**Pallet truck with its own lift-assist manipulator**

**Who and why**
- Door makers, joinery shops and panel warehouses unload pallets by hand, two people to a piece. Fixed cranes serve one spot only.
- They want a walk-behind electric pallet truck that carries a lift-assist manipulator. One person then brings the pallet and unloads it.

**Goods**
- Up to 35 kg each, with smooth, airtight top faces from 700 x 350 mm. They lie edge to edge, so only the top can be touched.
- Picked from the deck of a pallet on the floor (144 mm), set down at any height up to 1.9 m.
- Reach 2.5 m from the manipulator's main pivot, over 270 degrees round the truck.
- Hoisting at 30 m/min or more.

**Truck**
- Carries 1,200 kg on a 1,200 x 800 mm pallet with entries 100 mm high, at least 80 mm clear of the floor.
- 3.5 km/h on level concrete.
- Ready to drive: at most 2.4 m long; truck body no wider than the pallet's 800 mm; everything below 3.5 m.
- Under 1,300 kg unladen, for goods lifts.

**Use**
- Ready to lift as soon as it stands, with nothing to set by hand. It must not tip at full reach in any direction.
- An eight-hour shift on one charge: 400 lifts, 2 km of driving. No mains or compressed air at the workplace.
- The load stays held if power or a supply line fails.
- EN 14238, EN 13155, ISO 3691-1.

**Business**
- 25 a year, at a build cost of at most 28,000 euros.
- We are a handling-equipment builder with machining, welding, sheet metal, printing, painting and assembly. Regular suppliers cover castings, forgings, mouldings, formed plastics, extrusions, gears, hydraulics, drives and electronics.

---

**What hangs at 2.5 m**

The goods weigh 35 kg and I allow 11 kg for gripper and handle, so 46 kg x 9.81 = 451 N hangs at the end. I bar hoisting at 600 N and size the arms for that. About the main pivot it makes 600 N x 2.5 m = 1.5 kN m. The arms' own weight adds about 0.8, so I work with 2.3 kN m.

A rigid balancing arm on an air cylinder is the usual answer, but there is no air here. A hoist at the jib's tip works, but 15 kg out there adds 0.37 kN m of tipping moment. I put an electric winch over the column instead, and lead a 4 mm rope along the jib. Only the rope is driven. The jib's joints are upright, so gravity does not turn them and a hand can. The cost aim settles that: no motors on slew or elbows.

**Folding the reach onto a short truck**

A straight 2.5 m boom makes the parked machine about 3.3 m long. One elbow with both arms in one plane, stopped at 140 degrees, leaves the tip of a 1,350 mm outer arm 870 mm off the centreline. I use two hubs joined by a short knuckle: 1,150 + 320 + 1,030 = 2,500 mm. Folded 140 degrees at the first hub and 33 more the same way at the second, the tip is 331 mm off centre.

The inner arm is S355 tube, 100 wide, 80 high, 5 wall. At its root 600 N x 2.21 m, plus about 0.65 for the arms, gives 2.0 kN m. On a section modulus of 40 cm3 that is 50 MPa.

Each hub has two 32008 taper bearings on a 40 mm pin. Two level sheaves above each hub keep the rope near the pivot, but its pull still turns the hub, with an estimated 18 to 28 N m at 46 kg. Two sprung shoes per pin answer with 2 x 1,900 N x 0.4 x 0.02 m = 30 N m. That is too close to the 28 to rely on: pull and friction must be measured, and the drag screws set to suit.

The slew spindle turns in two 30214 bearings with 144 mm between their seats: 2.3 / 0.144 = 16 kN each, little for that size. A hand screw presses a friction pad on a fixed disc as drag and parking brake.

**Winch over the column**

The jib's post stands 230 mm ahead of the slew axis, which puts the drum almost over the column and 252 mm from its first sheave. The 2,050 mm stroke takes 4.6 turns at 4.5 mm lead, so the rope runs less than 3 degrees askew. Sheaves are 80 mm at the pitch, 20 rope diameters.

At 600 N the drum needs 600 x 0.0704 m = 42 N m. A 750 W servo on a 40:1 worm gear gives 68, at 33 m/min. The first sheave turns on a load-measuring pin, which drives the 600 N limit.

**A column that does not tip the truck**

I consider a stacker's mast and drop it: the rope already covers the height. Two fixed posts, 310 x 40 x 6 tube, stand at the truck's edges. With the jib to the side they take the moment as a couple, 2.3 / 0.674 m = 3.4 kN, and leave room between them for pump and converter.

On castors and fork rollers alone, the tipping edge beside the column lies about 250 mm out. A nylon roller under each post moves it to 350. With the forks down these clear the floor by 3 mm, so the truck still drives, and they touch when the jib leans it. Nobody has to set them. With a cautiously low mass, tipping then takes about (1,020 kg x 9.81 x 0.35 m - 0.8 kN m) / 2.15 m = 1.25 kN. The edge runs inward towards the castors, so I count on less than 1.2, about twice the limit. The 250 kg lead-acid battery behind the column serves as ballast, so I add none.

**Lifting the pallet with all this aboard**

Forks, battery and column rise together on two 40 mm guide bars. About 980 kg of machine and 1,200 kg of load make 21.4 kN. On one 50 mm ram that is 109 bar. Friction brings it to an estimated 140, and the relief valve opens at 160.

A rod in each fork swings the roller arms down as the frame rises. Where the fork meets the pallet, 15 mm up, the roller's lever is 168 mm and the rod's 22: 6.2 kN x 168 / 22 = 47 kN. At 50 kN the rod's M24 thread, 353 mm2, sees 142 MPa. A turnbuckle sets each fork's height.

**Holding by the top face**

Only the top is free, so I use suction. Six 100 mm cups cover 620 x 270 mm. At 0.6 bar below the air they hold 6 x 471 N = 2.8 kN, eight times the goods' weight. A 14 litre tank covers a stopped pump, a check valve on the tool covers a torn hose, and the valve stays open to suction without power. Release takes two buttons about 310 mm apart, and less than 150 N in the rope.

The handle hinges on the rope's own line, so its weight does not tip the cups. Its grip is twisted to hoist, so carrying the handle gives no command.

**Making 25 a year**

No part earns a casting or injection tool. The structure is laser-cut plate and sawn tube, welded: S355 in most of the main load path, S235 elsewhere. Bearing seats in pedestal and hubs keep stock until they are bored after welding. Pins, sheaves and spindles are turned. Hood and battery lid are formed from ABS sheet over simple tools, which asks for slopes and large radii. Tiller head, console and control box are printed in PA12, with screw bosses and seats built in.

Drive unit, castors, ram, power pack, servo, reducer, pump, cups and bearings are bought.

**Leads, assembly, service**

Battery leads come up through a hole in the lid to a plug on a tube welded to the far post, with the fuse box beside it. Once the plug is pulled, the lid is free: it rises a little and slides out sideways under the tube. The column's cables run inside that tube and post. Trunk and link cables climb through the hollow spindle. The suction hose goes round the slew joint in a loop, then along both arms in a 50 mm sleeve.

The chassis comes first, then fork frame and linkage, covers, battery, column, slew unit, inner arm, winch, cabinet, outer arm and tool. Steering head and tiller come off together after four screws, and two more free the hood.

**Check against the brief**

- Payload 35 kg: met by calculation, 451 N x 0.0704 m = 32 N m of the winch's 68. Reach 2.5 m: met, 2,500 mm. Swing: met, 300 degrees for 270.
- Cup height: met, 118 to 2,168 mm for 144 to 1,900, which leaves 268 for the goods' thickness at the top. Smallest goods: met, cups over 620 x 270 mm on 700 x 350. Hoisting: met, 33 m/min for 30.
- 1,200 kg on the forks: met by calculation, 140 of 160 bar; the friction share is to be tested. Pallet entry: met, forks 85 mm high for 100. Pallet clearance: met, 105 mm for 80. Speed: met, 4 km/h for 3.5.
- Length: met with the tiller upright, 2.1 m over forks and tiller, with the hose loop hung up; with the tiller lowered 40 degrees to drive it is missed, at about 2.49 m. It also drives at 25 degrees: 1.295 m from fork tips to slew axis, 0.725 on to the tiller's pivot and 0.32 to its end make 2.34 m, and a hand that sinks five degrees further stays within 2.4. Where length counts, the driver must hold it that steep and creep, for it leaves the feet only 0.29 m behind the skirt, and nothing slows the truck there yet. Before release 0.09 m must come off chassis or tiller, unless the buyer, still to be asked, counts the length with the tiller upright. Body width: met, 742 mm of 800, over the dock switch. Height: met, 3,005 mm of 3,500, or 3,125 with forks up.
- Mass: about 1,150 kg by a rough sum of the parts, above the 1,020 first estimated; a tenth more, 1,265, still passes the 1,300. To be weighed.
- Nothing to set by hand: missed. No supports need setting, and the parked handle has no selector, which would be one more thing to turn: once the truck stands, a hand on the twist grip frees the magnet that holds it. But the driver still unhooks the jib's stowing chain, eases the slew brake and takes down the hose loop. Before release a spring-closed slew brake and a latch for the folded jib, both opened by current at the same touch, must replace hand screw and chain, and a sprung take-up must carry the hose loop. The slew's drag, the places of latch and take-up, the take-up's pull and the cost have to be worked out. Tipping: to be tested.
- No mains or compressed air: met, with battery and own pump. Shift: pump 152 Ah, driving 28, hoisting 12, forks and electronics about 20. That is 212 of 240 usable Ah; to be tested.
- Load held on failure: provided for, to be tested. Standards: to be assessed.
- Cost: not costed, so the 28,000 euros are open until suppliers' prices and our own hours are added up. Hand-moved joints, welded plate, formed and printed covers serve it.

Some weak spots stay open. At 3 m high it passes no ordinary door; the buyer must say whether the goods lifts on its way take it. The parked handle's upper corner stands about 0.85 m from the centreline, and that I do not accept: its rails pass head height outside the pallet and can strike someone in a turn. Before release the handle needs a parking place inside the pallet's width; where, and how the jib then folds, has to be worked out. The model still lacks this parking place, as it lacks the spring-closed slew brake, the jib's latch and the hose loop's take-up. With the cups at their lowest, the controls are only about half a metre up and the hand carries part of the handle, so its upper stop and balance must be reworked. With the rope nearly wound in, the hose loop hangs lower than the cups, so it rubs on the goods' edge or lies on them; the take-up must hold it clear. With both hubs at opposite stops, the rope can creep the jib back a few degrees; the drag screws must be tightened until it stays put there too. At relief pressure, with nothing lost to friction, the forks could lift about 2,200 kg and each rod would pull some 78 kN. Half of that, 13 mm from its rib, and the crank's side load bend the linkage's 25 mm pivot pins with about 350 MPa; quenched and tempered 42CrMo4 yields at 750. Still, once the friction is measured, the relief valve must be set as low as 1,200 kg allows.

design.py (build123d, millimetres) builds the pieces and their assembly, and ends with product, the parts list, where each made piece names the folder of its shop programs. Its other words: bodies: what moves as one, the first standing still; joins: how the copies of a body hold; joints: a tree, each at 0 in the pose drawn; stops: copies that meet at the end of a range; loops: pins that close a linkage; couples: gears, screws, belts and cables; rolls: how it runs on the floor; springs: their two ends; cables: drawn only; order: each copy with the way it comes from, and how far; show: about six seconds of the product at work; along: threaded on before the wire is fixed; carries: the load of its use; yearly: how many are made in a year; spec: the ratings, loads, sizes and flows of such a product; drives: what moves each axis; tools: tool points with their payload; unit: two parts of one bought reducer or screw. Part 1 of 7:

FILE: design.py
"""Electric rope balancer with a folding jib, on a walk-behind pallet truck."""

import functools
import math

from build123d import *


# ---------------------------------------------------------------- sizes
# The origin is on the floor under the slew axis. The forks point to -x.
PLAY, TIGHT, SNUG = 0.05, 0.04, 0.015  # running clearance, off the shaft; the interference of a bush or taper bearing, and of a ball bearing (N7)
PITCH = {3: 0.5, 4: 0.7, 5: 0.8, 6: 1, 8: 1.25, 10: 1.5, 12: 1.75, 16: 2, 24: 3}
CLEAR = {3: 3.4, 4: 4.5, 5: 5.5, 6: 6.6, 8: 9, 10: 11, 12: 13.5, 16: 17.5}
CAP_HEAD = {3: 5.5, 4: 7, 5: 8.5, 6: 10, 8: 13, 10: 16, 12: 18, 16: 24}
ACROSS_FLATS = {4: 7, 5: 8, 6: 10, 8: 13, 10: 16, 12: 18, 16: 24}
NYLON_NUT = {4: (3.2, 5), 6: (5.2, 7), 8: (6.8, 9.2), 10: (8.4, 11.4), 12: (10.8, 14.4)}  # heights of hexagon and collar
CIRCLIP = {8: (7.6, 0.8), 16: (15.2, 1), 20: (19, 1.2), 25: (23.9, 1.2)}  # DIN 471: groove, thickness
CIRCLIP_RING = {8: (1.5, 3.2), 16: (2.2, 3.7), 20: (2.6, 4), 25: (3, 4.4)}  # and width, lug
G14, G12 = 13.2, 21  # pipe threads G1/4 and G1/2
BUTTON_HOLE = 22.3  # IEC 60947-5-1 panel hole
STOP_D, STOP_ROOT, BUFFER_D, BUFFER_H = 20, 12, 28, 20  # a welded stop post and its sleeve
RIVET_NUT = (11, 16, 1.5)  # M8: hole, flange, its height

# Forks, for a 1200 x 800 pallet
HALF_WIDTH = 363
LIFT = 120
FORK_Y, FORK_W, FORK_TOP, FORK_BOTTOM, FORK_T = 185, 180, 85, 30, 5
FORK_LENGTH, FORK_HEEL = 1150, -145
NOSE_X = FORK_HEEL - FORK_LENGTH + FORK_W / 2  # centre of the round tip
NOSE_RISE = 25
RIB_Y, RIB_T = 67.5, 10  # from the fork's middle
ROLLER_D, ROLLER_W, ROLLER_X, ROLLER_AXLE = 82, 70, 52, 20
BOGIE_X, BOGIE_Y, BOGIE_T = -1070, 41, 10
WINDOW_L, WINDOW_W = 230, 124

# Lift linkage: wheel arm and crank form a parallelogram, which stays 25 over the floor. Under 1200 kg each bogie bears 6.2 kN, and each rod pulls 50 kN
ARM_PIVOT, CRANK_PIVOT = (-900, 61), (440, 96)
ARM_END = (BOGIE_X - ARM_PIVOT[0], ROLLER_D / 2 - ARM_PIVOT[1])
ARM_SLOPE = math.degrees(math.atan(ARM_END[1] / ARM_END[0]))
LEVER_END = (-50, -19)
ROD_L, ROD_SLOPE = math.dist(ARM_PIVOT, CRANK_PIVOT), math.degrees(math.atan2(CRANK_PIVOT[1] - ARM_PIVOT[1], CRANK_PIVOT[0] - ARM_PIVOT[0]))
ROD_W, ROD_T, ROD_EYE, ROD_EYE_L, ROD_PIN, ROD_BUSH, ROD_LOCK = 70, 8, 34, 93, 22, 25, (5, 32)
STUD_D, STUD_L, STUD_SLOT, ROD_TAIL_L = 24, 85, 35, 50
TURNBUCKLE, STUD_NUT_H, TURNBUCKLE_GAP = (36, 80), 12, 18  # across flats and length. It sets each fork's height, and is reached from under the battery box
ARM_Y, ARM_T, ARM_BOSS, ARM_TIE, ARM_TIE_AT = 54.5, 15, 18, (30, 10), (-45, 12)
BOGIE_PIN, BOGIE_EYE, BOGIE_NOTCH = 16, 16, (40, 56)
CRANK_BOSS, CRANK_EYE = 29, 22
PIVOT_PIN, PIVOT_BUSH, PIVOT_TUBE, PIVOT_L = 25, 28, 40, 2 * ARM_Y + ARM_T
FOLLOWER_D, FOLLOWER_PIN, FOLLOWER_BUSH, TRACK_Y, TRACK_T = 40, 25, 28, 93, 20
FOLLOWER = (CRANK_PIVOT[0] + ARM_END[0], CRANK_PIVOT[1] + ARM_END[1])

# Battery box
BOX_FRONT, BOX_REAR, BOX_FLOOR = 160, 466, 215
SIDE_T, FRONT_T, REAR_T, FLOOR_T = 8, 6, 10, 8
BOX_HALF = HALF_WIDTH - SIDE_T
LID_Z, LID_SLOPE, LID_L, LID_H, LID_WALL, COVER_WALL = 805, 9, 310, 26, 3.3, 3
MAT_T = 2
BATTERY = (280, 621, 570)  # 12 cells 3 PzS
PLUG_BAR, PLUG_BAR_WALL, PLUG_BAR_Z = (40, 20), 3, 41  # a tube: it carries plug and fuses over the lid, and leads the column's cables into the far post
PLUG_X, PLUG_SCREWS, FUSE_X, FUSE_SCREWS = 135, 144, 265, 72
LEAD_HOLE, LEAD_HOLE_D = (70, 110), 64  # the battery's half of the plug passes
LID_TAB_SCREWS = [(30, -15), (240, -40)]  # along the lid and under it
BRIDGE_T, FOOT_PLATE_T = 25, 5
STABILISER_AT, STABILISER_D, STABILISER_W, STABILISER_AXLE = (10, 332), 60, 40, 12  # a roller under each post, which touches only when the jib's moment leans the truck
STABILISER_GAP, STABILISER_SHIM = 3, 2  # over the floor with the forks down; the shim comes out as the tyres wear
STABILISER_PLATE, STABILISER_BOLTS = (110, 51, 5), 84

# Drive chassis
STEER_X, STEER_ANGLE, STEER_RANGE = 615, 75, 90
REAR_X, SKIRT_HALF, SKIRT_R, SKIRT_T = 757, 352, 80, 6
SKIRT_FRONT, SKIRT_BOTTOM, SKIRT_SIDE_Z, SKIRT_CORNER_Z, SKIRT_REAR_Z, STRIP_Z = 545, 45, 245, 378, 320, 146
SKIRT_SIDE_DIP, SKIRT_DIP_Y = [(SKIRT_FRONT + 52, SKIRT_SIDE_Z, 45), (REAR_X - SKIRT_R - 2, SKIRT_CORNER_Z)], (245, 220)
BULKHEAD_X, BULKHEAD_T, BULKHEAD_HALF = 470, 12, 335
DECK_FRONT = BULKHEAD_X + BULKHEAD_T
DECK_Z, DECK_T, WEB_Y = 310, 15, 156
CASTOR_AT, CASTOR_H, CASTOR_D, CASTOR_TRAIL, CASTOR_HOLES, SHELF_T = (640, 250), 130, 100, 36, (105, 80), 12
CASTOR_TUBE, CASTOR_STEM, CASTOR_TRAVEL = 62, 25, (0, 10)  # the castors are sprung against a stop, and give way before the drive wheel lifts
CASTOR_SPRING, CASTOR_SEAT = (50, 8, 80), 33  # outside, wire, fitted length; 96 free
GUIDE_AT, GUIDE_D, GUIDE_L, GUIDE_BUSH, LUG_T, LUG_PITCH = (502, 265), 40, 300, 44, 20, 130
WINDOW_HALF, STAY_T = BULKHEAD_HALF - 28, 10
RAM_AT, RAM_BORE, RAM_ROD, RAM_L, RAM_GUSSET_Y = (508, 0), 50, 30, 180, 40
PACK_AT, PACK_HOLES = (630, -228), 100
CONTROLLER_AT, CONTROLLER_HOLES = (635, 235), (130, 100)
CONTACTOR_AT, CONTACTOR_HOLES = (520, 155), 76
CONTROLLER_STUDS = {name: 18 * k - 45 for k, name in enumerate(("B+", "B-", "pump", "U", "V", "W"))}
HORN_AT = (703, -134)
FORK_SENSOR_AT, FORK_SENSOR_SCREWS = (497, -231.5), (14, 32)  # it senses a guide lug while the forks are down
WHEEL_D, WHEEL_W, WHEEL_PCD = 230, 70, 76
RING_PILOT, RING_PCD, RING_SCREWS, RING_TURN, TIE_PCD, NECK_PCD = 160, 187, 6, 30, 126, 64
BEVEL_Y, BEVEL_RATIO, SPUR_RATIO = 62, 7, 4.2
MOTOR_Z, MOTOR_L, YOKE_CUP, NECK_D = DECK_Z - DECK_T, 172, 60, 90
MOTOR_SHAFT, MOTOR_SHAFT_L, MOTOR_KEY, PINION_TIGHT = 14, 28, (5, 20), 0.02  # a k6 shaft end with a DIN 6885 key, in the pinion's N7 bore
STEER_STOP_R, STEER_LUG_W = 115, 20

# Hood and console
HOOD_HALF, HOOD_REAR_HALF, HOOD_REAR, HOOD_CORNER, HOOD_EDGE = 344, 332, 749, 110, 90
HOOD_BOTTOM, HOOD_TOP, HOOD_SLOPE = 235, 588, 4
TOWER_X, TOWER_TOP, TOWER_LEAN, TOWER_EDGE = 505, 880, 6.5, 22
HOOD_SCREW = (270, 828)
HOOD_PLUG_AT, HOOD_PLUG_D = (625, -215), 40
MAIN_LEAD_AT, MAIN_LEAD_NOTCH = (484, 200), 44  # open to the front, so the hood comes off past the leads
CONSOLE_HALF, CONSOLE_L, CONSOLE_PROUD, CONSOLE_RISE = 165, 235, 22, 14
CONSOLE_SCREWS = [(x, y) for x in (75, 195) for y in (-120, 120)]  # down the tower's face and across
DISCONNECT_AT = (505, 70)
KEY_DROP, BATTERY_GAUGE_DROP, KEY_L, BATTERY_GAUGE_L = 78, 38, 38, 30  # down the console's face, and behind it

# Tiller
STEER_HEAD_D, STEER_HEAD_Z, STEER_HEAD_H = 125, 597, 45
PLUG_WELL, PLUG_WALL, TILLER_PLUG_L = 36, 6, 34  # the plug lies inside the head, which slides off under the console
TILLER_PIVOT, TILLER_PIN, TILLER_RANGE = (110, 650), 16, 70
TILLER_SECTION, TILLER_WALL, TILLER_EDGE = (60, 66), 2.5, 14
TILLER_LEAN, TILLER_GAP, TILLER_FEEDS, TILLER_BEND_R = 18, 55, (60, 180), 600
TILLER_LUG_Y, TILLER_LUG_T, TILLER_CHEEK_T, TILLER_BOSS = 26, 12, 6, 34
TILLER_STOP_R, TILLER_LUG_DROP = 22, 39
SENSOR, SENSOR_GAP, SENSOR_SCREWS = (40, 8), 1, (-21, -33)  # one senses the stop pin at each end of the tiller's swing
STRUT_TOP, STRUT_CRANK, STRUT_ANGLE, STRUT_PIN = 175, 24, -17, 8  # gas spring
GRIP_HEAD_TILT, GRIP_SOCKET, GRIP_D, GRIP_WALL = 13, 48, 30, 3
GRIP_POD = [(0, 72, 78, 0), (25, 82, 104, 0), (55, 96, 150, -2), (85, 104, 166, -4), (125, 98, 122, -2), (165, 92, 100, 0), (215, 90, 96, 2), (245, 80, 88, 4), (262, 54, 62, 6)]  # height, depth, width, shift
GRIP_LOOP = [(4, 40, 48), (20, 153, 92), (22, 160, 205), (6, 30, 208)]
GRIP_SPLIT, GRIP_COVER_Z, GRIP_SCREW_SEAT = -22, 62, -27
GRIP_BOLT_Y, GRIP_BOLT_DROP, GRIP_BOLT_SEAT = 15, 22, 33.5
CLIP_SCREW_DROP = 60  # its screw holds the cable's clip in the arm; the clip is left out
GRIP_SCREWS = [(y, z) for y, z in ((-48, 88), (48, 88), (-26, 170), (26, 170))]

# Column
POST_Y, POST_W, POST_D, POST_WALL, CLADDING = 337, 40, 310, 6, 1
POST_FOOT, CAP_Z, CAP_T, WEB_H, WEB_T = 400, 2035, 25, 210, 4
INSIDE_POSTS = POST_Y - POST_W / 2
BASE_Z, BASE_T, FOOT_FRONT = FORK_TOP + BRIDGE_T, 20, -130
BASE_SCREWS = [(x, y) for x in (-95, 125) for y in (-275, -60, 60, 275)]
HOUSING_Z, HOUSING_T, HOUSING_REAR_Z, RAIL = 975, 1.5, 780, 25
HOUSING_X = POST_D / 2 - 2
HOUSING_SCREWS = [(y, z) for y in (RAIL / 2 - INSIDE_POSTS, INSIDE_POSTS - RAIL / 2) for z in (430, 935)]
PUMP_AT, PUMP_HOLES = (15, -130), (150, 200)
CONVERTER_AT, CONVERTER_HOLES = (15, 160), (140, 180)
HOSE_X, TRUNK_X, POST_IN_Z, POST_OUT_Z, HOSE_OUT_Y = 105, 0, 620, 1880, -150  # ways in the far post
BRANCH_IN_D, BRANCH_OUT, BRANCH_OUT_D = 18, (127, 500), 32  # for the cables from the plug bar: none touches the housing's cover or crosses the battery
TANK_D, TANK_Z, TANK_Y, TANK_WALL, TANK_IN_Z, TANK_OUT_X = 200, (450, 950), -208, 2, 700, 60  # vacuum reserve
TANK_SCREWS = [(x, z) for x in (-112, 112) for z in (560, 840)]
# Parked, the handle's coded target lies on a switch on the near post, whose magnet holds it with 500 N for driving
DOCK_AT, DOCK_SIZE, DOCK_HOLES, DOCK_LEAD_D, DOCK_OUT_Z = (105, 1071), (70, 36, 18), 56, 12, 425
SLEW_SENSOR_AT, SLEW_SENSOR_RISE, SLEW_LEAD_AT = (-98, 0), 12, (-133, 0)  # it senses a screw's head only while the inner arm lies along the forks
VENT_Y, VENT_L, VENT_Z = -130, 280, [*range(470, 600, 20), *range(810, 940, 20)]  # air comes in low and leaves high
LIFTING_EYE = (120, -322)

# Slew
SLEW_RANGE = 150
PEDESTAL_D, PEDESTAL_Z = 160, (1975, 2190)
FLANGE_D, FLANGE_T, FLANGE_PCD = 250, 20, 200
DISC_D, DISC_T, DISC_PCD = 300, 12, 143
SLEW_BEARING = (70, 125, 26.25, 24, 21)  # 30214: bore, outside, width, cone, cup
SLEW_SHOULDERS = (2011, 2155)
SPINDLE_TOP, SPINDLE_FLANGE, SPINDLE_PCD, SPINDLE_PILOT, SPINDLE_BORE, SPINDLE_SEAL, SPINDLE_THREAD = 2226, 130, 93, 50, 32, 80, 65
PAD_R, PAD_D, PAD_SLEEVE, NUT_WAY = 132, 20, 30, 130

# Head, inner arm and winch
HEAD_FOOT_T, HEAD_POST_X, HEAD_POST, HEAD_POST_WALL, HEAD_TOP = 25, -230, (120, 100), 10, 2895
HEAD_FRONT, HEAD_BACK = HEAD_POST_X - HEAD_POST[0] / 2, HEAD_POST_X + HEAD_POST[0] / 2
HEAD_HALF, HEAD_POST_EDGE, HEAD_PLATE_T, WINCH_T, KNEE_T = HEAD_POST[1] / 2, 15, 8, 12, 6
INNER_L, KNUCKLE_L, OUTER_L = 1150, 320, 1030  # reach 2500
ELBOW_RANGE, ELBOW_ANGLE, WRIST_ANGLE = 140, 140, 33
INNER_SECTION, OUTER_SECTION, ARM_WALL = (100, 80), (60, 80), 4
OUTER_ANGLE = ELBOW_ANGLE - 180 + WRIST_ANGLE
INNER_GAP, OUTER_GAP, OUTER_Z = 120, 95, 2800
ROPE_D, ROPE_Z, ROPE_STROKE = 4, 2875, 2050  # the cups reach down to a pallet's deck
SHEAVE_D, SHEAVE_ROOT, SHEAVE_W = 88, 76, 14  # 20 rope diameters at the pitch, and a groove 6 deep
SHEAVE_SEAT, SHEAVE_ANGLE = 2.1, 45  # the groove's round seat, and its opening
SHEAVE_X, SHEAVE_Y = 45, 45  # a level pair stands toward its own arm, so the rope passes near the pivot however the jib is folded
SHEAVE_BEARING = (12, 32, 10)  # 6201
SHEAVE_R = (SHEAVE_ROOT + ROPE_D) / 2
LOAD_SHEAVE, TOP_SHEAVE = (HEAD_POST_X - 2, 2650), (HEAD_POST_X - 2, ROPE_Z - SHEAVE_R)
KEEPER_D = 6  # a pin 1 clear of each upright sheave keeps a slack rope in its groove
KEEPER_R = (SHEAVE_D + KEEPER_D) / 2 + 1
POST_BUSH, POST_BUSH_FLANGE, SHEAVE_FLOAT = 18, (22, 2), 0.5  # nothing clamps the load sheave, so all its load goes through the pin
LOAD_PIN_FLAT, PIN_KEEPER, PIN_KEEPER_HOLES = 12, (36, 16, 6), 20  # a plate on the flat sets the way that the pin measures
LOAD_ANGLE = 30  # the rope pulls the load sheave rearward, so far above the level; flat and plate lie square to that, on the unloaded side
DRUM_AT, DRUM_D, DRUM_FLANGE, DRUM_W, DRUM_SHAFT, DRUM_KEY = (20, 2660), 140, 164, 52, 25, 8
DRUM_SHIFT = -6  # the working turns lie evenly about the load sheave, 252 away: 2.3 degrees of fleet
GROOVE_LEAD, GROOVE_TURNS, GROOVE_DEPTH, GROOVE_FLOOR, GROOVE_ANGLE = 4.5, 8, 1.6, 2.3, 60  # 4.6 turns pay out, and three stay on
WOUND_D = DRUM_D - 2 * GROOVE_DEPTH + ROPE_D
ROPE_PER_DEGREE = math.pi * WOUND_D / 360
ROPE_SCREW_R, WINCH_KNEE_X = 54, -130
DRUM_ROLLER_D, DRUM_ROLLER_PIN, DRUM_ROLLER_GAP, DRUM_ROLLER_ANGLES = 32, 10, 3, (135, -45)  # the rope cannot pass over a land beneath them
WORM_RATIO, WORM_RISE, REDUCER_W, SERVO_PCD = 40, 50, 100, 90
REDUCER_HOLES = [(x, z) for x in (-42, 42) for z in (-45, 76)]
WINCH_BOLTS = [(HEAD_BACK - 25, z) for z in (2635, 2675)]
FLANGE_UNIT_BOLTS = 99  # UCFL205
CHAIN_AT, CHAIN_PITCH, CHAIN_LINKS = (-325, 2690), 18, 29

# Cabinet
CABINET_X, CABINET_Z, CABINET, CABINET_T = 125, 2628, (300, 500, 230), 1.5
DOOR_H, DOOR_GAP, DOOR_RANGE, LOCK_Y, HINGE_Z = 20, 2, 90, 112, 180
HINGE_PIN, CATCH_W = (5, 15.5), 14  # from the rim's inner edge
CABINET_SCREWS = [(y, z) for y in (-85, 85) for z in (-50, 135)]  # from its middle
PANEL_GAP, PANEL_T, MOUNT_T = 16, 3, 4
GLANDS = [*[(y, x) for x in (75, 150) for y in (-90, -30, 30)], (-30, 200)]
LOAD_PLATE_AT, LOAD_PLATE, LOAD_PLATE_HOLES = (-146, 97), (116, 140, 1), (98, 122)  # up from the cabinet's middle, and out from its back
DRIVE_AT, DRIVE_HOLES = (0, 120), 170
BOARD_AT, BOARD, BOARD_HOLES, BOARD_T, STANDOFF = (-55, -120), (120, 80), (110, 70), 1.6, 10
RELAY_AT, RELAY_HOLES = (75, -120), 100
TERMINALS_AT, TERMINALS_HOLES = (0, -200), 200
IO_SOCKETS = {"load pin": (-35, -18), "supply": (-5, -18), "tool": (25, -18), "relay": (30, 25), "drive": (-25, 25), "pump": (48, 8)}
SMALL_BOARD, SMALL_BOARD_HOLES = (64, 40), 54
INPUT_SOCKETS, BUTTON_SOCKETS = {"bus": (18, 0), "stop": (4, -13), "grip": (-15, -13)}, [(x, 13) for x in range(-20, 13, 8)]

# Elbow
HUB_D, HUB_Z, FORK_PLATE_T, FORK_PLATE_R, HUB_GAP = 100, (2727, 2843), 12, 56, 3
HUB_MID = sum(HUB_Z) / 2
LOWER_PLATE_Z, UPPER_PLATE_Z = HUB_Z[0] - HUB_GAP, HUB_Z[1] + HUB_GAP  # their inner faces
ELBOW_BEARING = (40, 68, 19, 19, 14.5)  # 32008
ELBOW_SHOULDER, ELBOW_RING, ELBOW_THREAD, ELBOW_PIN_HEAD, ELBOW_KEY_R = 32, 50, 35, 62, 25.5
KNUCKLE_W, KNUCKLE_PLATE_T, KNUCKLE_WEB_T, CHEEK_T = 60, 12, 6, 6
ELBOW_STOP = (KNUCKLE_W + BUFFER_D) / 2 / math.sin(math.radians(ELBOW_RANGE))
# Disc springs press two shoes on each pin with 1.9 kN: 30 N m of drag. With 46 kg on it the rope turns a hub with 18 N m up to 120 degrees, and with 28 folded
SHOE_D, SHOE_T, DRAG_SPRINGS, DRAG_SCREW, DRAG_THREAD = 20, 6, (10.2, 12.2), (22, 20), 15  # the stack's bore and fitted length, 13.25 free
DRAG_BORE, DRAG_SEAL, DRAG_SEAL_Z = 44, (40, 52, 7), 20  # two seals keep the bearings' grease off the shoes
SHEAVE_COVER_D, SHEAVE_COVER_X, SHEAVE_COVER_T, SHEAVE_TRAY_T = 166, 15, 8, 8  # cover and tray stand 2 off the level sheaves: a slack rope cannot get past
SHEAVE_SPACER = ROPE_Z - SHEAVE_BEARING[2] / 2 - UPPER_PLATE_Z - FORK_PLATE_T - SHEAVE_TRAY_T
TIP_T, TIP_TOP, TIP_END, TIP_COVER_T = 6, 2890, 25, 2
TIP_SCREWS = [(OUTER_L + 12, z) for z in (2805, 2870)]
TIP_LID_SCREWS, TIP_PAD, TIP_PAD_Z, TIP_PAD_SCREWS = (OUTER_L - 120, OUTER_L - 10), (44, 86, 6), 2825, 56
SLEEVE_D, CLAMP_DROP = 50, 34  # the black sleeve round hose and cable
OUTER_CLAMP, TIP_CLAMPS, INNER_CLAMPS = 380, (850, 880), (-560, -780)
TIP_CLAMP_Y, HOSE_TAB_T = 58, 8  # the hose passes behind the rope
GUARD_X = 520

# Tool
BEAM, BEAM_ENDS, BEAM_WALL, BEAM_TOP, VALVE_PLATE_T = (60, 50), (-430, 350), 4, 2290, 12
CUP_X, CUP_Y, CUP_D, CUP_BAR = 260, 85, 100, (30, 20)
SWIVEL_D, SWIVEL_H, SWIVEL_CAP_H, SWIVEL_PCD, SWIVEL_SHANK, SWIVEL_RANGE = 70, 60, 25, 54, 20, 165
THRUST_BEARING = (20, 35, 10)  # 51104
THRUST_SEAT, SWIVEL_BUSH, SWIVEL_CHAMBER = 3, (23, 20), 19
EYE_Z, EYE_THREAD, EYE_LOCK_DROP = 2420, 24, 10  # the eye is screwed down on its collar, and a set screw locks it wherever it stops
BEAM_PORTS, VALVE_TURN = (-400, -140, 140), 37
GAUGE_X = -170
TILT_Z, TILT_ANGLE, TILT_RANGE = 2365, 18, (-20, 95)  # the handle swings freely on the rope's own line, so its weight never tips the cups
TILT_CHEEK_X, TILT_CHEEK_W, TILT_CHEEK_T, TILT_PIN, TILT_STOP_D, TILT_STOP_L = 52, 48, 12, 16, 10, 32
TILT_ARM, TILT_ARM_T, TILT_PLAY = (-260, 24), 10, 0.2  # from the hinge to the top rung
TILT_DISC_D, TILT_DISC_T, TILT_SLOT_R, TILT_DISC_SCREWS = 140, 6, 52, (28, 55)
TILT_BUFFER = (20, 10)  # a sleeve on the stop
DAMPER_D, DAMPER_L, DAMPER_DRIVE, DAMPER_EAR = 70, 16, 27, 5  # it brakes a handle that is let go, and runs free the other way, so the cups come down level
DAMPER_PLAY = 0.5  # across the flats of its hexagon in the tilt disc, which is cut and then coated
TOOL_CLAMP, CLAMP_POST_W, CLAMP_REACH, CLAMP_W = (225, -165), 20, 50, 30  # the sleeve's weight hangs in this clamp, and not on the hose inside it
CHECK_L, BARB_L, TOOL_HOSE_D, HOSE_D = 28, 20, 20, 25  # a hose's end, pushed over its barb, is drawn with the barb
HANDLE_W, HANDLE_TUBE, HANDLE_WALL, HANDLE_OUT, HANDLE_DOWN = 300, 30, 2, 250, 1172
ELBOW_TUBE, ELBOW_WALL, ELBOW_BEND_R, ELBOW_LEG, ELBOW_SOCKET = 35, 2.4, 70, 70, 45
RUNGS = [(-HANDLE_OUT, -254), (-HANDLE_OUT, -708), (-HANDLE_OUT, -HANDLE_DOWN)]
TEE_D, TEE_L, TEE_REACH, TEE_FLOOR, TEE_PIN, TEE_LUG = 38, 45, 55, 17, 45, (30, 22)
CONTROL_LEFT, CONTROL_DEPTH, CONTROL_H, CONTROL_DROP, CONTROL_HANGERS = -215, 90, 60, 35, 45
CONTROL_WALL, CONTROL_PAD, SENSE_PAD = 4, 9, 13  # thicker under the hangers and the grips
CONTROL_LEG = (105, 165, 190)  # from, to, height
RELEASE_AT, ENABLE_AT, SELECTORS_AT = (-172, -30), (135, -90), [(135, -45), (135, -140)]  # release and enable lie 310 apart: it takes both hands
CONTROL_BUTTONS = [RELEASE_AT, SELECTORS_AT[0], ENABLE_AT, SELECTORS_AT[1]]
CONTROL_SCREWS = [(-70, -10), (-70, -50), (70, -10), (70, -50), (152, -176), (-152, -50)]
SENSE_Y, SENSE_Z, SENSE_D, SENSE_L = 10, -110, 32, 260  # 34 of room for the fingers
SENSE_CORE, SENSE_END, SENSE_RANGE = 24, 8, 25  # the sleeve is twisted to hoist and lower, so carrying the handle gives no command
SIDE_GRIP_Y, LOWER_GRIP_AT = -30, (127, -15)
BOX_BUFFER_AT, BOX_BUFFER, BOX_BUFFER_STEM = (-190, -45), 20, 8  # parked, the handle leans on the near post with it
TARGET_SIZE, TARGET_HOLES, WEDGE_SIZE, WEDGE_SCREWS = (44, 30, 12), 30, (48, 40, 17), [(-10, -11), (10, -11)]  # the wedge turns the target square to the dock switch


# ---------------------------------------------------------------- drawing helpers
UP, DOWN, REAR, FRONT, FAR, NEAR = (0, 0, 1), (0, 0, -1), (1, 0, 0), (-1, 0, 0), (0, 1, 0), (0, -1, 0)
SIDES = (-1, 1)
CUT = Mode.SUBTRACT


def polar(r, degrees):
    return r * math.cos(math.radians(degrees)), r * math.sin(math.radians(degrees))


def circle_of(d, count, start=0):
    return [polar(d / 2, start + 360 * k / count) for k in range(count)]


def corners(a, b, at=(0, 0)):
    return [(at[0] + i * a / 2, at[1] + j * b / 2) for i in SIDES for j in SIDES]


def aimed(point, way):
    """A place whose z points along way."""
    return Plane(origin=point, z_dir=way).location


def outline(*points):
    """A face through corners (u, v) or (u, v, radius)."""
    spots, runs = [Vector(*p[:2]) for p in points], []
    for k, p in enumerate(points):
        back, on = (spots[k - 1] - spots[k]).normalized(), (spots[(k + 1) % len(spots)] - spots[k]).normalized()
        r, half = p[2] if len(p) > 2 else 0, math.radians(back.get_angle(on)) / 2
        runs.append((spots[k] + back * r / math.tan(half), spots[k] + (back + on).normalized() * r * (1 / math.sin(half) - 1), spots[k] + on * r / math.tan(half)) if r else (spots[k],))
    edges = []
    for run, following in zip(runs, runs[1:] + runs[:1]):
        edges += [Edge.make_three_point_arc(*run)] if len(run) > 1 else []
        edges += [Edge.make_line(run[-1], following[0])] if (run[-1] - following[0]).length > 1e-6 else []
    face = Face(Wire(edges))
    return face if face.normal_at().Z > 0 else -face


def link(a, ra, b, rb):
    """A face round two eyes."""
    a, b = Vector(*a), Vector(*b)
    way = (b - a).normalized()
    slant = math.degrees(math.acos((ra - rb) / (b - a).length))
    left, right = way.rotate(Axis.Z, slant), way.rotate(Axis.Z, -slant)
    return Face(Wire([Edge.make_line(a + right * ra, b + right * rb), Edge.make_three_point_arc(b + right * rb, b + way * rb, b + left * rb),
                      Edge.make_line(b + left * rb, a + left * ra), Edge.make_three_point_arc(a + left * ra, a - way * ra, a + right * ra)]))


def section(*points):
    """The half section of a round piece about z, through (diameter, z) or (diameter, z, radius)."""
    return Plane.XZ * outline(*[(p[0] / 2, *p[1:]) for p in points])


def holes(d, *places):
    """Round holes in the open sketch."""
    with Locations(*places):
        Circle(d / 2, mode=CUT)


def block(x, y, z, mode=Mode.ADD):
    """A block between limits."""
    with Locations(tuple(sum(span) / 2 for span in (x, y, z))):
        Box(*(abs(b - a) for a, b in (x, y, z)), mode=mode)


def boss(d, start, way, length, mode=Mode.ADD):
    with Locations(aimed(start, way)):
        Cylinder(d / 2, length, align=(Align.CENTER, Align.CENTER, Align.MIN), mode=mode)


def bore(d, start, way, depth):
    boss(d, start, way, depth, CUT)


def drill(d, start, way, depth):
    """A hole that ends in a twist drill's point."""
    with Locations(aimed(start, way)):
        add(Solid.revolve(section((0, 0), (d, 0), (d, depth), (0, depth + 0.3 * d)), 360, Axis.Z), mode=CUT)


def hexagon(across, start, way, length, mode=Mode.ADD):
    extrude(aimed(start, way) * outline(*circle_of(across / math.cos(math.pi / 6), 6)), amount=length, mode=mode)


def ring(outside, inside, length, edge=0.5):
    """A sleeve on z = 0, its four edges chamfered."""
    with BuildPart() as part:
        Cylinder(outside / 2, length, align=(Align.CENTER, Align.CENTER, Align.MIN))
        Hole(inside / 2)
        if edge:
            chamfer(part.edges().filter_by(GeomType.CIRCLE), edge)
    return part.part


def box_tube(w, h, wall, length, r=None):
    """Hollow section along z, from z = 0."""
    r = r or 2 * wall
    with BuildPart() as tube:
        with BuildSketch():
            RectangleRounded(w, h, r)
            RectangleRounded(w - 2 * wall, h - 2 * wall, r - wall, mode=CUT)
        extrude(amount=length)
    return tube.part


def channel(w, left, right, t, r):
    """The section of a folded channel: its back lies on v = 0, the legs rise."""
    return outline((-w / 2, left), (-w / 2, 0, r + t), (w / 2, 0, r + t), (w / 2, right), (w / 2 - t, right), (w / 2 - t, t, r), (t - w / 2, t, r), (t - w / 2, left))


def tray(w, h, depth, t):
    """Sheet on z = 0 with four walls folded up, edge to edge at the corners."""
    with BuildPart() as part:
        for plane, across, along in ((Plane.XZ, w, h), (Plane.YZ, h, w)):
            extrude(plane * channel(across, depth, depth, t, t), amount=along / 2 - 2 * t, both=True)
        for s in SIDES:
            block((s * w / 2, s * (w / 2 - t)), (t + 0.2 - h / 2, h / 2 - t - 0.2), (3 * t, depth))
            block((t + 0.2 - w / 2, w / 2 - t - 0.2), (s * h / 2, s * (h / 2 - t)), (3 * t, depth))
    return part.part


def headed_pin(d, grip, lip=3):
    """A pin whose head bears on z = 0, with a DIN 471 groove at the end of its grip."""
    (groove, clip), shank, head = CIRCLIP[d], d - PLAY, d + 2 * lip
    slot, end = -grip - clip - 0.1, -grip - clip - 3
    with BuildPart() as pin:
        revolve(section((0, 4), (head - 2, 4), (head, 3), (head, 0), (shank, 0), (shank, -grip), (groove, -grip), (groove, slot), (shank, slot), (shank, end + 1), (shank - 2, end + 0), (0, end)))
    return pin.part


# ---------------------------------------------------------------- standard parts
def make_cap_screw(d, length):
    with BuildPart() as screw:
        revolve(section((0, d), (0.9 * CAP_HEAD[d], d), (CAP_HEAD[d], 0.9 * d), (CAP_HEAD[d], 0), (d, 0), (d, -length), (0, -length)))
        hexagon(0.8 * d, (0, 0, d), DOWN, 0.55 * d, CUT)
    return screw.part


def make_button_screw(d, length):
    head = {3: 5.7, 4: 7.6, 5: 9.5, 6: 10.5, 8: 14}[d]
    with BuildPart() as screw:
        revolve(section((0, 0.55 * d), (0.45 * head, 0.55 * d), (0.85 * head, 0.3 * d), (head, 0.08 * d), (head, 0), (d, 0), (d, -length), (0, -length)))
        hexagon(0.6 * d, (0, 0, 0.55 * d), DOWN, 0.35 * d, CUT)
    return screw.part


def make_sunk_screw(d, length):
    with BuildPart() as screw:
        revolve(section((0, 0), (2.24 * d, 0), (d, -0.62 * d), (d, -length), (0, -length)))
        hexagon(0.6 * d, (0, 0, 0), DOWN, 0.4 * d, CUT)
    return screw.part


def make_hex_bolt(d, length):
    with BuildPart() as bolt:
        hexagon(ACROSS_FLATS[d], (0, 0, 0), UP, 0.63 * d)
        boss(d, (0, 0, 0), DOWN, length)
    return bolt.part


def make_tapping_screw(d, length):
    with BuildPart() as screw:
        revolve(section((0, 0.83 * d), (1.3 * d, 0.83 * d), (1.9 * d, 0.48 * d), (1.9 * d, 0), (d, 0), (d, 0.8 * d - length), (0.2 * d, -length), (0, -length)))
    return screw.part


def make_nut(d, across=None, height=None):
    with BuildPart() as nut:
        hexagon(across or ACROSS_FLATS[d], (0, 0, 0), UP, height or 0.86 * d)
        Hole(d / 2)
    return nut.part


def make_slotted_nut(d, outside, height):
    with BuildPart() as nut:
        revolve(section((d, 0), (outside - 8, 0), (outside, 2.5), (outside, height), (d, height)))
        with PolarLocations(outside / 2, 4):
            Box(5, 6, 2 * height, mode=CUT)
    return nut.part


def make_circlip(d):
    (groove, t), (width, lug) = CIRCLIP[d], CIRCLIP_RING[d]
    with BuildPart() as clip:
        with BuildSketch():
            with Locations((0, 0.2 * width)):
                Circle(groove / 2 + 0.8 * width)
            Rectangle(0.18 * d + 3 * width, groove / 2 + lug - 0.5, align=(Align.CENTER, Align.MAX))
            Circle(groove / 2, mode=CUT)
            Rectangle(0.18 * d, d, align=(Align.CENTER, Align.MAX), mode=CUT)
        extrude(amount=t)
    return clip.part


def make_bush(inside, outside, length):
    return ring(outside + TIGHT, inside, length, 0)  # ISO 3547, for an H7 seat


def make_ball_ring(size, outer):
    inside, outside, width = size
    step = 0.32 * (outside - inside)
    return ring(outside, inside + step + 0.1, width, 0) if outer else ring(inside + step, inside, width, 0)


def make_taper_cup(size):
    """Its back lies on z = 0."""
    inside, outside, width, cone, cup = size
    with BuildPart() as part:
        revolve(section((outside - 0.31 * (outside - inside), 0), (outside, 0), (outside, cup), (outside - 0.31 * (outside - inside) + 0.5 * cup, cup)))
    return part.part


def make_taper_cone(size):
    """With its rollers, drawn as one ring."""
    inside, outside, width, cone, cup = size
    track = outside - 0.31 * (outside - inside) - 0.08
    with BuildPart() as part:
        revolve(section((inside, width - cone), (inside + 8, width - cone), (track + 1.5, 3), (track + 0.5 * cup, cup), (inside + 0.5 * (outside - inside), width), (inside, width)))
    return part.part


def make_lip_seal(inside, outside, width):
    with BuildPart() as seal:
        revolve(section((outside, 0), (outside, width), (inside + 2, width), (inside, 0.3 * width), (inside + 4, 0), (inside + 6, 0.7 * width), (outside - 4, 0.7 * width), (outside - 4, 0)))
    return seal.part


def stop_post():
    with BuildPart() as post:  # its root is welded into a plate, below z = 0
        boss(STOP_D, (0, 0, -STOP_ROOT), UP, STOP_ROOT + BUFFER_H)
    return post.part


def make_buffer():
    return ring(BUFFER_D, STOP_D - 0.6, BUFFER_H, 0)  # stretched over its post


def make_nylon_nut(d):
    (hexagon_h, h), across = NYLON_NUT[d], ACROSS_FLATS[d]
    with BuildPart() as nut:
        hexagon(across, (0, 0, 0), UP, hexagon_h)
        revolve(section((0, hexagon_h), (0.94 * across, hexagon_h), (0.8 * across, h), (0, h)))
        Hole(d / 2)
    return nut.part


def make_spring_pin(d, length):
    return ring(d, 0.6 * d, length, 0)  # its slot is left out


def make_rivet_nut():
    hole, flange, h = RIVET_NUT
    with BuildPart() as nut:  # its flange bears on z = 0; the upset fold is left out
        revolve(section((9, h), (flange, h), (flange, 0), (hole, 0), (hole, -19), (8, -19), (8, -11), (9, -11)))
    return nut.part


def make_tube_plug(size, wall, r):
    (w, h), grip = size, 0.08
    with BuildPart() as plug:  # its ribbed skirt points to -z
        with BuildSketch():
            RectangleRounded(w, h, r)
        extrude(amount=4)
        with BuildSketch():
            RectangleRounded(w - 2 * wall + grip, h - 2 * wall + grip, r - wall)
            Rectangle(w - 2 * wall - 5, h - 2 * wall - 5, mode=CUT)
        extrude(amount=-12)
    return plug.part


def make_eye_bolt():
    with BuildPart() as eye:  # DIN 580 M12
        boss(30, (0, 0, 0), UP, 9)
        boss(12, (0, 0, 0), DOWN, 20)
        with Locations(aimed((0, 0, 27), FAR)):
            Torus(21, 5.5)
    return eye.part


def make_star_knob(d, length):
    with BuildPart() as knob:
        revolve(section((0, 30), (5 * d, 30, 4), (5 * d, 16, 3), (2.2 * d, 12), (2.2 * d, 0), (d, 0), (d, -length), (0, -length)))
        with Locations((0, 0, 23)), PolarLocations(2.9 * d, 5):
            Cylinder(0.9 * d, 20, mode=CUT)
        boss(d, (0, 0, 0), UP, 20)
    return knob.part


def make_push_button(head, height):
    with BuildPart() as button:
        revolve(section((0, height), (head, height, 4), (head, 0.55 * height), (20, 0.45 * height), (29, 0.3 * height), (29, 0), (22, 0), (22, -16), (20, -16), (20, -42), (0, -42)))
    return button.part


def make_panel_insert(height, length):
    with BuildPart() as insert:  # for the same 22 hole
        revolve(section((0, height), (28, height), (30, 0), (22, 0), (22, -16), (20, -16), (20, -length), (0, -length)))
    return insert.part


def make_key_switch():
    with BuildPart() as switch:  # with its key
        add(make_panel_insert(5, KEY_L))
        extrude(Plane.YZ * outline((-5, 5), (5, 5), (12, 26, 5), (-12, 26, 5)), amount=1.5, both=True)
    return switch.part


def make_gland():
    with BuildPart() as gland:  # M20 x 1.5
        hexagon(24, (0, 0, 0), UP, 5)
        revolve(section((0, 24), (22, 24, 4), (22, 0), (20, 0), (20, -9), (0, -9)))
        Hole(6.5)
    return gland.part


def make_hose_clamp():
    reach = CLAMP_DROP - RIVET_NUT[2]
    with BuildPart() as clamp:  # the stud points down, the hose runs along x
        boss(SLEEVE_D + 7, (-10, 0, reach), REAR, 20)
        boss(13, (0, 0, 0), UP, reach - SLEEVE_D / 2)
        boss(8, (0, 0, 0), DOWN, 20)
        bore(SLEEVE_D, (-10, 0, reach), REAR, 20)
    return clamp.part


def make_hose_clip(d):
    with BuildPart() as clip:  # its band and its worm's housing
        add(ring(d + 1.6, d, 9, 0))
        block((d / 2 + 0.4, d / 2 + 8), (-7, 7), (0, 9))
        hexagon(7, (d / 2 + 4.5, 7, 4.5), FAR, 5)
    return clip.part


def make_plug(hole, wall, head):
    d, end = hole - 0.2, -wall - 5
    with BuildPart() as plug:  # four fingers snap behind the wall
        revolve(section((0, 2), (hole + head - 2, 2), (hole + head, 0), (d, 0), (d, -wall - 0.1), (hole + 0.8, -wall - 0.1), (d - 0.6, end), (d - 2, end), (d - 2, 0), (0, 0)))
        for across, along in ((2, hole + 2), (hole + 2, 2)):
            block((-across / 2, across / 2), (-along / 2, along / 2), (end, -0.5), CUT)
    return plug.part


# ---------------------------------------------------------------- drive chassis
def make_bulkhead():
    with BuildPart() as plate:
        with BuildSketch(Plane.YZ):
            add(outline((-BULKHEAD_HALF, SKIRT_BOTTOM, 10), (BULKHEAD_HALF, SKIRT_BOTTOM, 10), (BULKHEAD_HALF, TOWER_TOP - 24, 25), (-BULKHEAD_HALF, TOWER_TOP - 24, 25)))
            edge, lintel = WINDOW_HALF, HOOD_SCREW[1] - 28
            add(outline((-edge, DECK_Z, 8), (edge, DECK_Z, 8), (edge, lintel, 25), (-edge, lintel, 25)), mode=CUT)
            holes(6, *[(s * HOOD_SCREW[0], HOOD_SCREW[1]) for s in SIDES])
        extrude(amount=BULKHEAD_T)
    return plate.part


STEER_STOPS = [polar(STEER_STOP_R, s * (STEER_RANGE + math.degrees(math.asin((STEER_LUG_W + BUFFER_D) / 2 / STEER_STOP_R)))) for s in SIDES]
PACK_SCREWS = corners(PACK_HOLES, PACK_HOLES, PACK_AT)
CONTROLLER_SCREWS = corners(*CONTROLLER_HOLES, CONTROLLER_AT)
CONTACTOR_SCREWS = [(CONTACTOR_AT[0], CONTACTOR_AT[1] + s * CONTACTOR_HOLES / 2) for s in SIDES]
GUIDES = [(GUIDE_AT[0], s * GUIDE_AT[1]) for s in SIDES]
RING_HOLES = circle_of(RING_PCD, RING_SCREWS, RING_TURN)
FORK_SENSOR_HOLES = [(FORK_SENSOR_AT[0], FORK_SENSOR_AT[1] + y) for y in FORK_SENSOR_SCREWS]


def make_deck():
    rear, half = HOOD_REAR - 11, HOOD_REAR_HALF - 14
    with BuildPart() as plate:
        with BuildSketch():
            add(outline((DECK_FRONT, -half), (rear, -half, HOOD_CORNER), (rear, half, HOOD_CORNER), (DECK_FRONT, half)))
            with Locations((STEER_X, 0)):
                holes(RING_PILOT, (0, 0))  # takes the slewing ring's pilot
                holes(CLEAR[8], *RING_HOLES)
                holes(STOP_D + 0.3, *STEER_STOPS)
            holes(CLEAR[16], *GUIDES)
            holes(8, *PACK_SCREWS)
            holes(6, *CONTROLLER_SCREWS, *CONTACTOR_SCREWS, HORN_AT)
            holes(4, *FORK_SENSOR_HOLES)
        extrude(amount=-DECK_T)
        with Locations(aimed((*RAM_AT, -DECK_T), DOWN)):  # the slewing ring covers this screw
            CounterSinkHole(CLEAR[12] / 2, 13.45, counter_sink_angle=90)
    return plate.part


def make_steering_stop():
    return stop_post()


def make_guide_cheek():
    top = DECK_Z + GUIDE_L
    with BuildPart() as plate:
        with BuildSketch(Plane.XZ):
            add(outline((DECK_FRONT, DECK_Z), (DECK_FRONT + 108, DECK_Z), (DECK_FRONT + 38, top), (DECK_FRONT, top)))
        extrude(amount=STAY_T / 2, both=True)
    return plate.part


def make_guide_stay():
    (x, y), r = GUIDE_AT, GUIDE_D / 2 + 12
    with BuildPart() as plate:  # holds the guide bar's top against 3 kN
        with BuildSketch():
            add(outline((x - r, y - r, 20), (x + r - 3, y - r, 20), (x + r - 3, WINDOW_HALF), (x - r, WINDOW_HALF)))
            holes(GUIDE_D, GUIDE_AT)
        extrude(amount=LUG_T / 2, both=True)
    return plate.part


def make_chassis_web():
    with BuildPart() as plate:
        with BuildSketch(Plane.XZ):
            low, high, rear = CASTOR_H + SHELF_T, DECK_Z - DECK_T, HOOD_REAR - 24
            add(outline((DECK_FRONT, low), (rear, low), (rear, high), (DECK_FRONT, high)))
            holes(80, (STEER_X, (low + high) / 2))
        extrude(amount=SHELF_T / 2, both=True)
    return plate.part


def make_castor_shelf():
    rear, side, inner = REAR_X - SKIRT_T, SKIRT_HALF - SKIRT_T, WEB_Y - 16
    with BuildPart() as plate:
        with BuildSketch():
            add(outline((DECK_FRONT, inner), (rear, inner), (rear, side, SKIRT_R - SKIRT_T), (DECK_FRONT, side, 10)))
            holes(10, *corners(*CASTOR_HOLES, CASTOR_AT))
            holes(CASTOR_TUBE + 2, CASTOR_AT)
            holes(26, (GUIDE_AT[0] + 1, GUIDE_AT[1]))  # lets the driver reach the guide's screw
        extrude(amount=SHELF_T / 2, both=True)
    return plate.part

def make_skirt():
    flat_side, (wide, narrow), over = REAR_X - SKIRT_R, SKIRT_DIP_Y, SKIRT_CORNER_Z + 5
    with BuildPart() as skirt:
        with BuildSketch(Plane((REAR_X, 0, SKIRT_BOTTOM), x_dir=FAR, z_dir=UP)):
            add(channel(2 * SKIRT_HALF, REAR_X - SKIRT_FRONT, REAR_X - SKIRT_FRONT, SKIRT_T, SKIRT_R - SKIRT_T))
        extrude(amount=SKIRT_CORNER_Z - SKIRT_BOTTOM)
        with BuildSketch(Plane.XZ):  # the sides dip beside the battery box
            add(outline((SKIRT_FRONT - 5, SKIRT_SIDE_Z), *SKIRT_SIDE_DIP, (flat_side - 2, over), (SKIRT_FRONT - 5, over)))
        extrude(amount=HALF_WIDTH, both=True, mode=CUT)
        with BuildSketch(Plane.YZ.offset(flat_side)):  # and so does the back
            add(outline((-wide, over), (-wide, SKIRT_CORNER_Z), (-narrow, SKIRT_REAR_Z, 10), (narrow, SKIRT_REAR_Z, 10), (wide, SKIRT_CORNER_Z), (wide, over)))
        extrude(amount=SKIRT_R + 5, mode=CUT)
    return skirt.part


def make_bumper_strip():
    with BuildPart() as strip:
        with BuildSketch(Plane.YZ):
            SlotOverall(380, 16)
        extrude(amount=SKIRT_T)
    return strip.part


def make_track():
    x, z = FOLLOWER
    half, end = FOLLOWER_D / 2 + 0.2, CRANK_PIVOT[0] - math.sqrt(math.hypot(*ARM_END) ** 2 - (LIFT - ARM_END[1]) ** 2) + 26
    with BuildPart() as plate:  # holds the crank's end down
        with BuildSketch(Plane.XZ):
            add(outline((x - 22, SKIRT_BOTTOM, 5), (BULKHEAD_X, SKIRT_BOTTOM), (BULKHEAD_X, BOX_FLOOR - 20), (x + 90, BOX_FLOOR - 20, 20), (x - 22, z + 55, 10),
                        (x - 22, z + half, 3), (end, z + half, 12), (end, z - half, 12), (x - 22, z - half, 3)))
        extrude(amount=TRACK_T / 2, both=True)
    return plate.part


def make_guide_bar():
    d = GUIDE_D - PLAY
    with BuildPart() as bar:
        revolve(section((0, 32), (16, 32), (16, 0), (d - 1, 0), (d, 0.5), (d, GUIDE_L - 2), (d - 4, GUIDE_L), (0, GUIDE_L)))
    return bar.part


CASTOR_ROOF, CASTOR_CROWN = CASTOR_SEAT + CASTOR_SPRING[2], -5 - CASTOR_TRAVEL[1]


def make_castor_plate():
    guide, floor, inside = CASTOR_STEM + PLAY, CASTOR_SEAT - 8 + CASTOR_TRAVEL[0], CASTOR_SPRING[0] + 3
    with BuildPart() as plate:  # with the spring's housing
        with BuildSketch():
            RectangleRounded(135, 110, 10)
            holes(CLEAR[10], *corners(*CASTOR_HOLES))
            holes(guide, (0, 0))
        extrude(amount=-5)
        revolve(section((guide, 0), (CASTOR_TUBE, 0), (CASTOR_TUBE, CASTOR_ROOF + 8), (guide, CASTOR_ROOF + 8), (guide, CASTOR_ROOF), (inside, CASTOR_ROOF), (inside, floor), (guide, floor)))
        block((0, inside / 2 + 2.5), (-4.05, 4.05), (floor, CASTOR_SEAT + CASTOR_TRAVEL[1] + 2), CUT)  # keyway
    return plate.part


def make_castor_plunger():
    d, z, collar = CASTOR_STEM, CASTOR_CROWN, CASTOR_SPRING[0] + 2
    with BuildPart() as plunger:  # the fork swivels under its flange
        revolve(section((0, z - 13), (30, z - 13), (30, z - 10.1), (20, z - 10.1), (20, z - 4), (70, z - 4), (70, z), (d, z), (d, CASTOR_SEAT - 8), (collar, CASTOR_SEAT - 8), (collar, CASTOR_SEAT),
                        (d, CASTOR_SEAT), (d, CASTOR_ROOF + 8), (0, CASTOR_ROOF + 8)))
        block((0, collar / 2 + 2.5), (-4, 4), (CASTOR_SEAT - 8, CASTOR_SEAT))
    return plunger.part


def make_castor_spring():
    outside, wire, fitted = CASTOR_SPRING
    return ring(outside, outside - 2 * wire, fitted, 0)


def make_castor_fork():
    axle, top = CASTOR_D / 2 - CASTOR_H, CASTOR_CROWN - 4.05
    with BuildPart() as fork:
        with BuildSketch(Plane.XZ):
            add(outline((-34, top - 3), (-34, top - 16), (CASTOR_TRAIL - 4, axle - 22, 12), (CASTOR_TRAIL + 20, axle - 4, 12), (34, top - 3)))
        extrude(amount=27, both=True)
        block((-60, 90), (-23, 23), (top - 6, -CASTOR_H), CUT)
        boss(74, (0, 0, top), DOWN, 6)
        bore(20.1, (0, 0, 0), DOWN, 30)
        boss(12, (CASTOR_TRAIL, -30, axle), FAR, 60)
    return fork.part


def make_castor_wheel():
    with BuildPart() as wheel:
        revolve(section((12.05, -22.9), (30, -22.9), (30, -12), (74, -12), (80, -20), (CASTOR_D, -20, 4), (CASTOR_D, 20, 4), (80, 20), (74, 12), (30, 12), (30, 22.9), (12.05, 22.9)))
    return wheel.part


def make_ram_barrel():
    d, neck = RAM_BORE + 10, RAM_ROD + PLAY
    with BuildPart() as barrel:
        revolve(section((0, 18), (12, 18), (12, 0), (d, 0), (d, RAM_L - 6), (neck, RAM_L - 6), (neck, 36 + LIFT), (RAM_BORE, 36 + LIFT), (RAM_BORE, 22), (0, 22)))
        boss(18, (0, 3 - d / 2, 30), NEAR, 16)  # oil port with its burst valve
        bore(6, (0, 6 - d / 2, 30), NEAR, 19)
    return barrel.part


def make_ram_rod():
    with BuildPart() as rod:
        revolve(section((0, 22), (RAM_BORE - PLAY, 22), (RAM_BORE - PLAY, 36), (RAM_ROD, 36), (RAM_ROD, RAM_L), (12, RAM_L), (12, RAM_L - 22), (0, RAM_L - 22)))
    return rod.part


def make_power_pack():
    with BuildPart() as pack:
        with BuildSketch():
            RectangleRounded(PACK_HOLES + 20, PACK_HOLES + 20, 10)
            holes(CLEAR[8], *corners(PACK_HOLES, PACK_HOLES))
        extrude(amount=6)
        revolve(section((0, 6), (104, 6), (104, 90, 6), (96, 90), (96, 140), (84, 140), (84, 230, 8), (0, 230)))  # tank, valve block, motor
        boss(18, (-46, 0, 115), FRONT, 16)  # pressure port
        boss(30, (0, 40, 115), FAR, 35)  # lowering valve
    return pack.part


def make_traction_controller():
    with BuildPart() as unit:
        with BuildSketch():
            RectangleRounded(CONTROLLER_HOLES[0] + 18, CONTROLLER_HOLES[1] + 18, 8)
            holes(CLEAR[6], *corners(*CONTROLLER_HOLES))
        extrude(amount=8)
        block((-56, 56), (-55, 55), (8, 52))
        for x in CONTROLLER_STUDS.values():
            boss(12, (x, -35, 52), UP, 8)
        block((-52, 52), (20, 45), (52, 66))  # signal sockets
    return unit.part


def make_contactor():
    with BuildPart() as unit:
        with BuildSketch():
            RectangleRounded(44, CONTACTOR_HOLES + 16, 5)
            holes(CLEAR[6], (0, -CONTACTOR_HOLES / 2), (0, CONTACTOR_HOLES / 2))
        extrude(amount=8)
        block((-22, 22), (-28, 28), (8, 75))
        with Locations((0, 0, 80)), GridLocations(1, 32, 1, 2):
            Cylinder(6, 10)
    return unit.part


def make_horn():
    with BuildPart() as horn:
        revolve(section((0, 30), (40, 30), (60, 24, 3), (60, 10, 3), (24, 6), (24, 0), (6, 0), (6, -12), (0, -12)))
    return horn.part


def make_fork_sensor():
    with BuildPart() as sensor:  # it looks along -y
        block((-13, 13), (0, 40), (0, 12))
        for y in FORK_SENSOR_SCREWS:
            bore(CLEAR[4], (0, y, 0), UP, 12)
    return sensor.part


# ---------------------------------------------------------------- steered drive unit
AXLE_Z = WHEEL_D / 2


def make_slewing_ring():
    with BuildPart() as part:
        revolve(section((148, -25), (210, -25), (210, 0), (RING_PILOT - 0.1, 0), (RING_PILOT - 0.1, 4), (148, 4), (148, -5.5), (162, -12.5), (148, -19.5)))
        with Locations(*RING_HOLES):
            Hole(4)
    return part.part


def make_drive_gearbox():
    with BuildPart() as case:
        boss(136, (0, 42, AXLE_Z), FAR, 58)
        boss(80, (0, 20, AXLE_Z), FAR, 22)
        block((-45, 45), (42, 100), (AXLE_Z, 236))
        extrude(Plane.XY.offset(234) * link((0, 0), 66, (0, BEVEL_Y), 58), amount=32)
        revolve(section((0, 266), (147.9, 266), (147.9, MOTOR_Z - 19.5), (161.9, MOTOR_Z - 12.5), (147.9, MOTOR_Z - 5.5), (147.9, MOTOR_Z), (0, MOTOR_Z)))  # the slewing ring's inner race
        bore(116, (0, 50, AXLE_Z), FAR, 34.1)  # oil bath
        bore(40.05, (0, 20, AXLE_Z), FAR, 72)
        bore(20.05, (0, BEVEL_Y, AXLE_Z + 40), UP, 107)
        bore(102, (0, BEVEL_Y, 242.9), UP, 14.2)
        bore(24.05, (0, 0, 242.9), UP, 60)
        bore(28, (0, 0, 242.9), UP, 14.2)
        for x, y in circle_of(TIE_PCD, 4, 45):
            bore(8, (x, y, MOTOR_Z), DOWN, 20)
    return case.part


def make_drive_hub():
    with BuildPart() as hub:  # flange, axle and crown wheel
        revolve(section((0, -8), (45, -8), (45, 5), (104, 5), (104, 19.9), (40, 19.9), (40, 72), (112, 72), (112, 84), (40, 84), (40, 91), (0, 91)))
        with PolarLocations(WHEEL_PCD / 2, 5):
            bore(10, (0, 0, 5), UP, 15)
    return hub.part


def make_bevel_shaft():
    with BuildPart() as shaft:  # bevel pinion and spur wheel
        revolve(section((0, AXLE_Z + 34), (19, AXLE_Z + 34), (19, AXLE_Z + 58), (20, AXLE_Z + 58), (20, 243), (99, 243), (99, 257), (20, 257), (20, 261), (0, 261)))
    return shaft.part


def make_drive_pinion():
    seat, floor, top = MOTOR_SHAFT - PINION_TIGHT, MOTOR_Z - MOTOR_SHAFT_L, MOTOR_Z - 1
    with BuildPart() as pinion:  # it comes loose with the gearbox, and is pressed on until the motor's shaft meets its floor
        revolve(section((0, 243), (22, 243), (24, 244), (24, top), (seat + 1, top), (seat, top - 0.5), (seat, floor), (0, floor)))
        block((0, MOTOR_SHAFT / 2 + 2.3), (-MOTOR_KEY[0] / 2, MOTOR_KEY[0] / 2), (floor, top), CUT)  # DIN 6885 keyway
    return pinion.part


def make_drive_wheel():
    half = WHEEL_W / 2
    with BuildPart() as wheel:
        revolve(section((45.1, -5), (150, -5), (160, -half), (WHEEL_D, -half, 8), (WHEEL_D, half, 8), (160, half), (150, 5), (45.1, 5)))
        with PolarLocations(WHEEL_PCD / 2, 5):
            Hole(CLEAR[10] / 2)
    return wheel.part


def make_traction_stator():
    with BuildPart() as motor:
        revolve(section((14.05, 0), (146, 0), (146, 40), (140, 40), (140, MOTOR_L - 20), (146, MOTOR_L - 20), (146, MOTOR_L), (14.05, MOTOR_L), (14.05, MOTOR_L - 18),
                        (100, MOTOR_L - 18), (100, MOTOR_L - 40), (76, MOTOR_L - 40), (76, 40), (100, 40), (100, 18), (14.05, 18)))
        block((70, STEER_STOP_R + 10), (-STEER_LUG_W / 2, STEER_LUG_W / 2), (25, 40))  # meets the steering stops
        block((66, 92), (-24, 24), (80, 130))  # terminal box
        for x, y in circle_of(TIE_PCD, 4, 45):
            bore(CLEAR[8], (x, y, 0), UP, MOTOR_L)
            bore(14, (x, y, MOTOR_L), DOWN, 9)
        for x, y in circle_of(TIE_PCD, 4):
            bore(8, (x, y, MOTOR_L), DOWN, 16)
    return motor.part


def make_traction_rotor():
    d, end, (key_w, key_l) = MOTOR_SHAFT, -MOTOR_SHAFT_L, MOTOR_KEY
    with BuildPart() as rotor:
        revolve(section((0, end), (d - 1, end), (d, end + 0.5), (d, 18.1), (20, 18.1), (20, 42), (75, 42), (75, MOTOR_L - 42), (20, MOTOR_L - 42), (20, MOTOR_L - 18.1), (d, MOTOR_L - 18.1),
                        (d, MOTOR_L + 6), (76, MOTOR_L + 6), (76, MOTOR_L + 13), (d, MOTOR_L + 13), (d, MOTOR_L + 30), (0, MOTOR_L + 30)))  # with its brake disc
        block((0, d / 2 + 2), (-key_w / 2, key_w / 2), ((end - key_l) / 2, (end + key_l) / 2))  # and the key that it is sold with
    return rotor.part


def make_traction_brake():
    with BuildPart() as brake:
        revolve(section((30, 0), (103, 0), (103, 43), (24, 43), (24, 13.1), (82, 13.1), (82, 5.9), (30, 5.9)))
    return brake.part


YOKE_Z = MOTOR_Z + MOTOR_L
YOKE_H = STEER_HEAD_Z - YOKE_Z
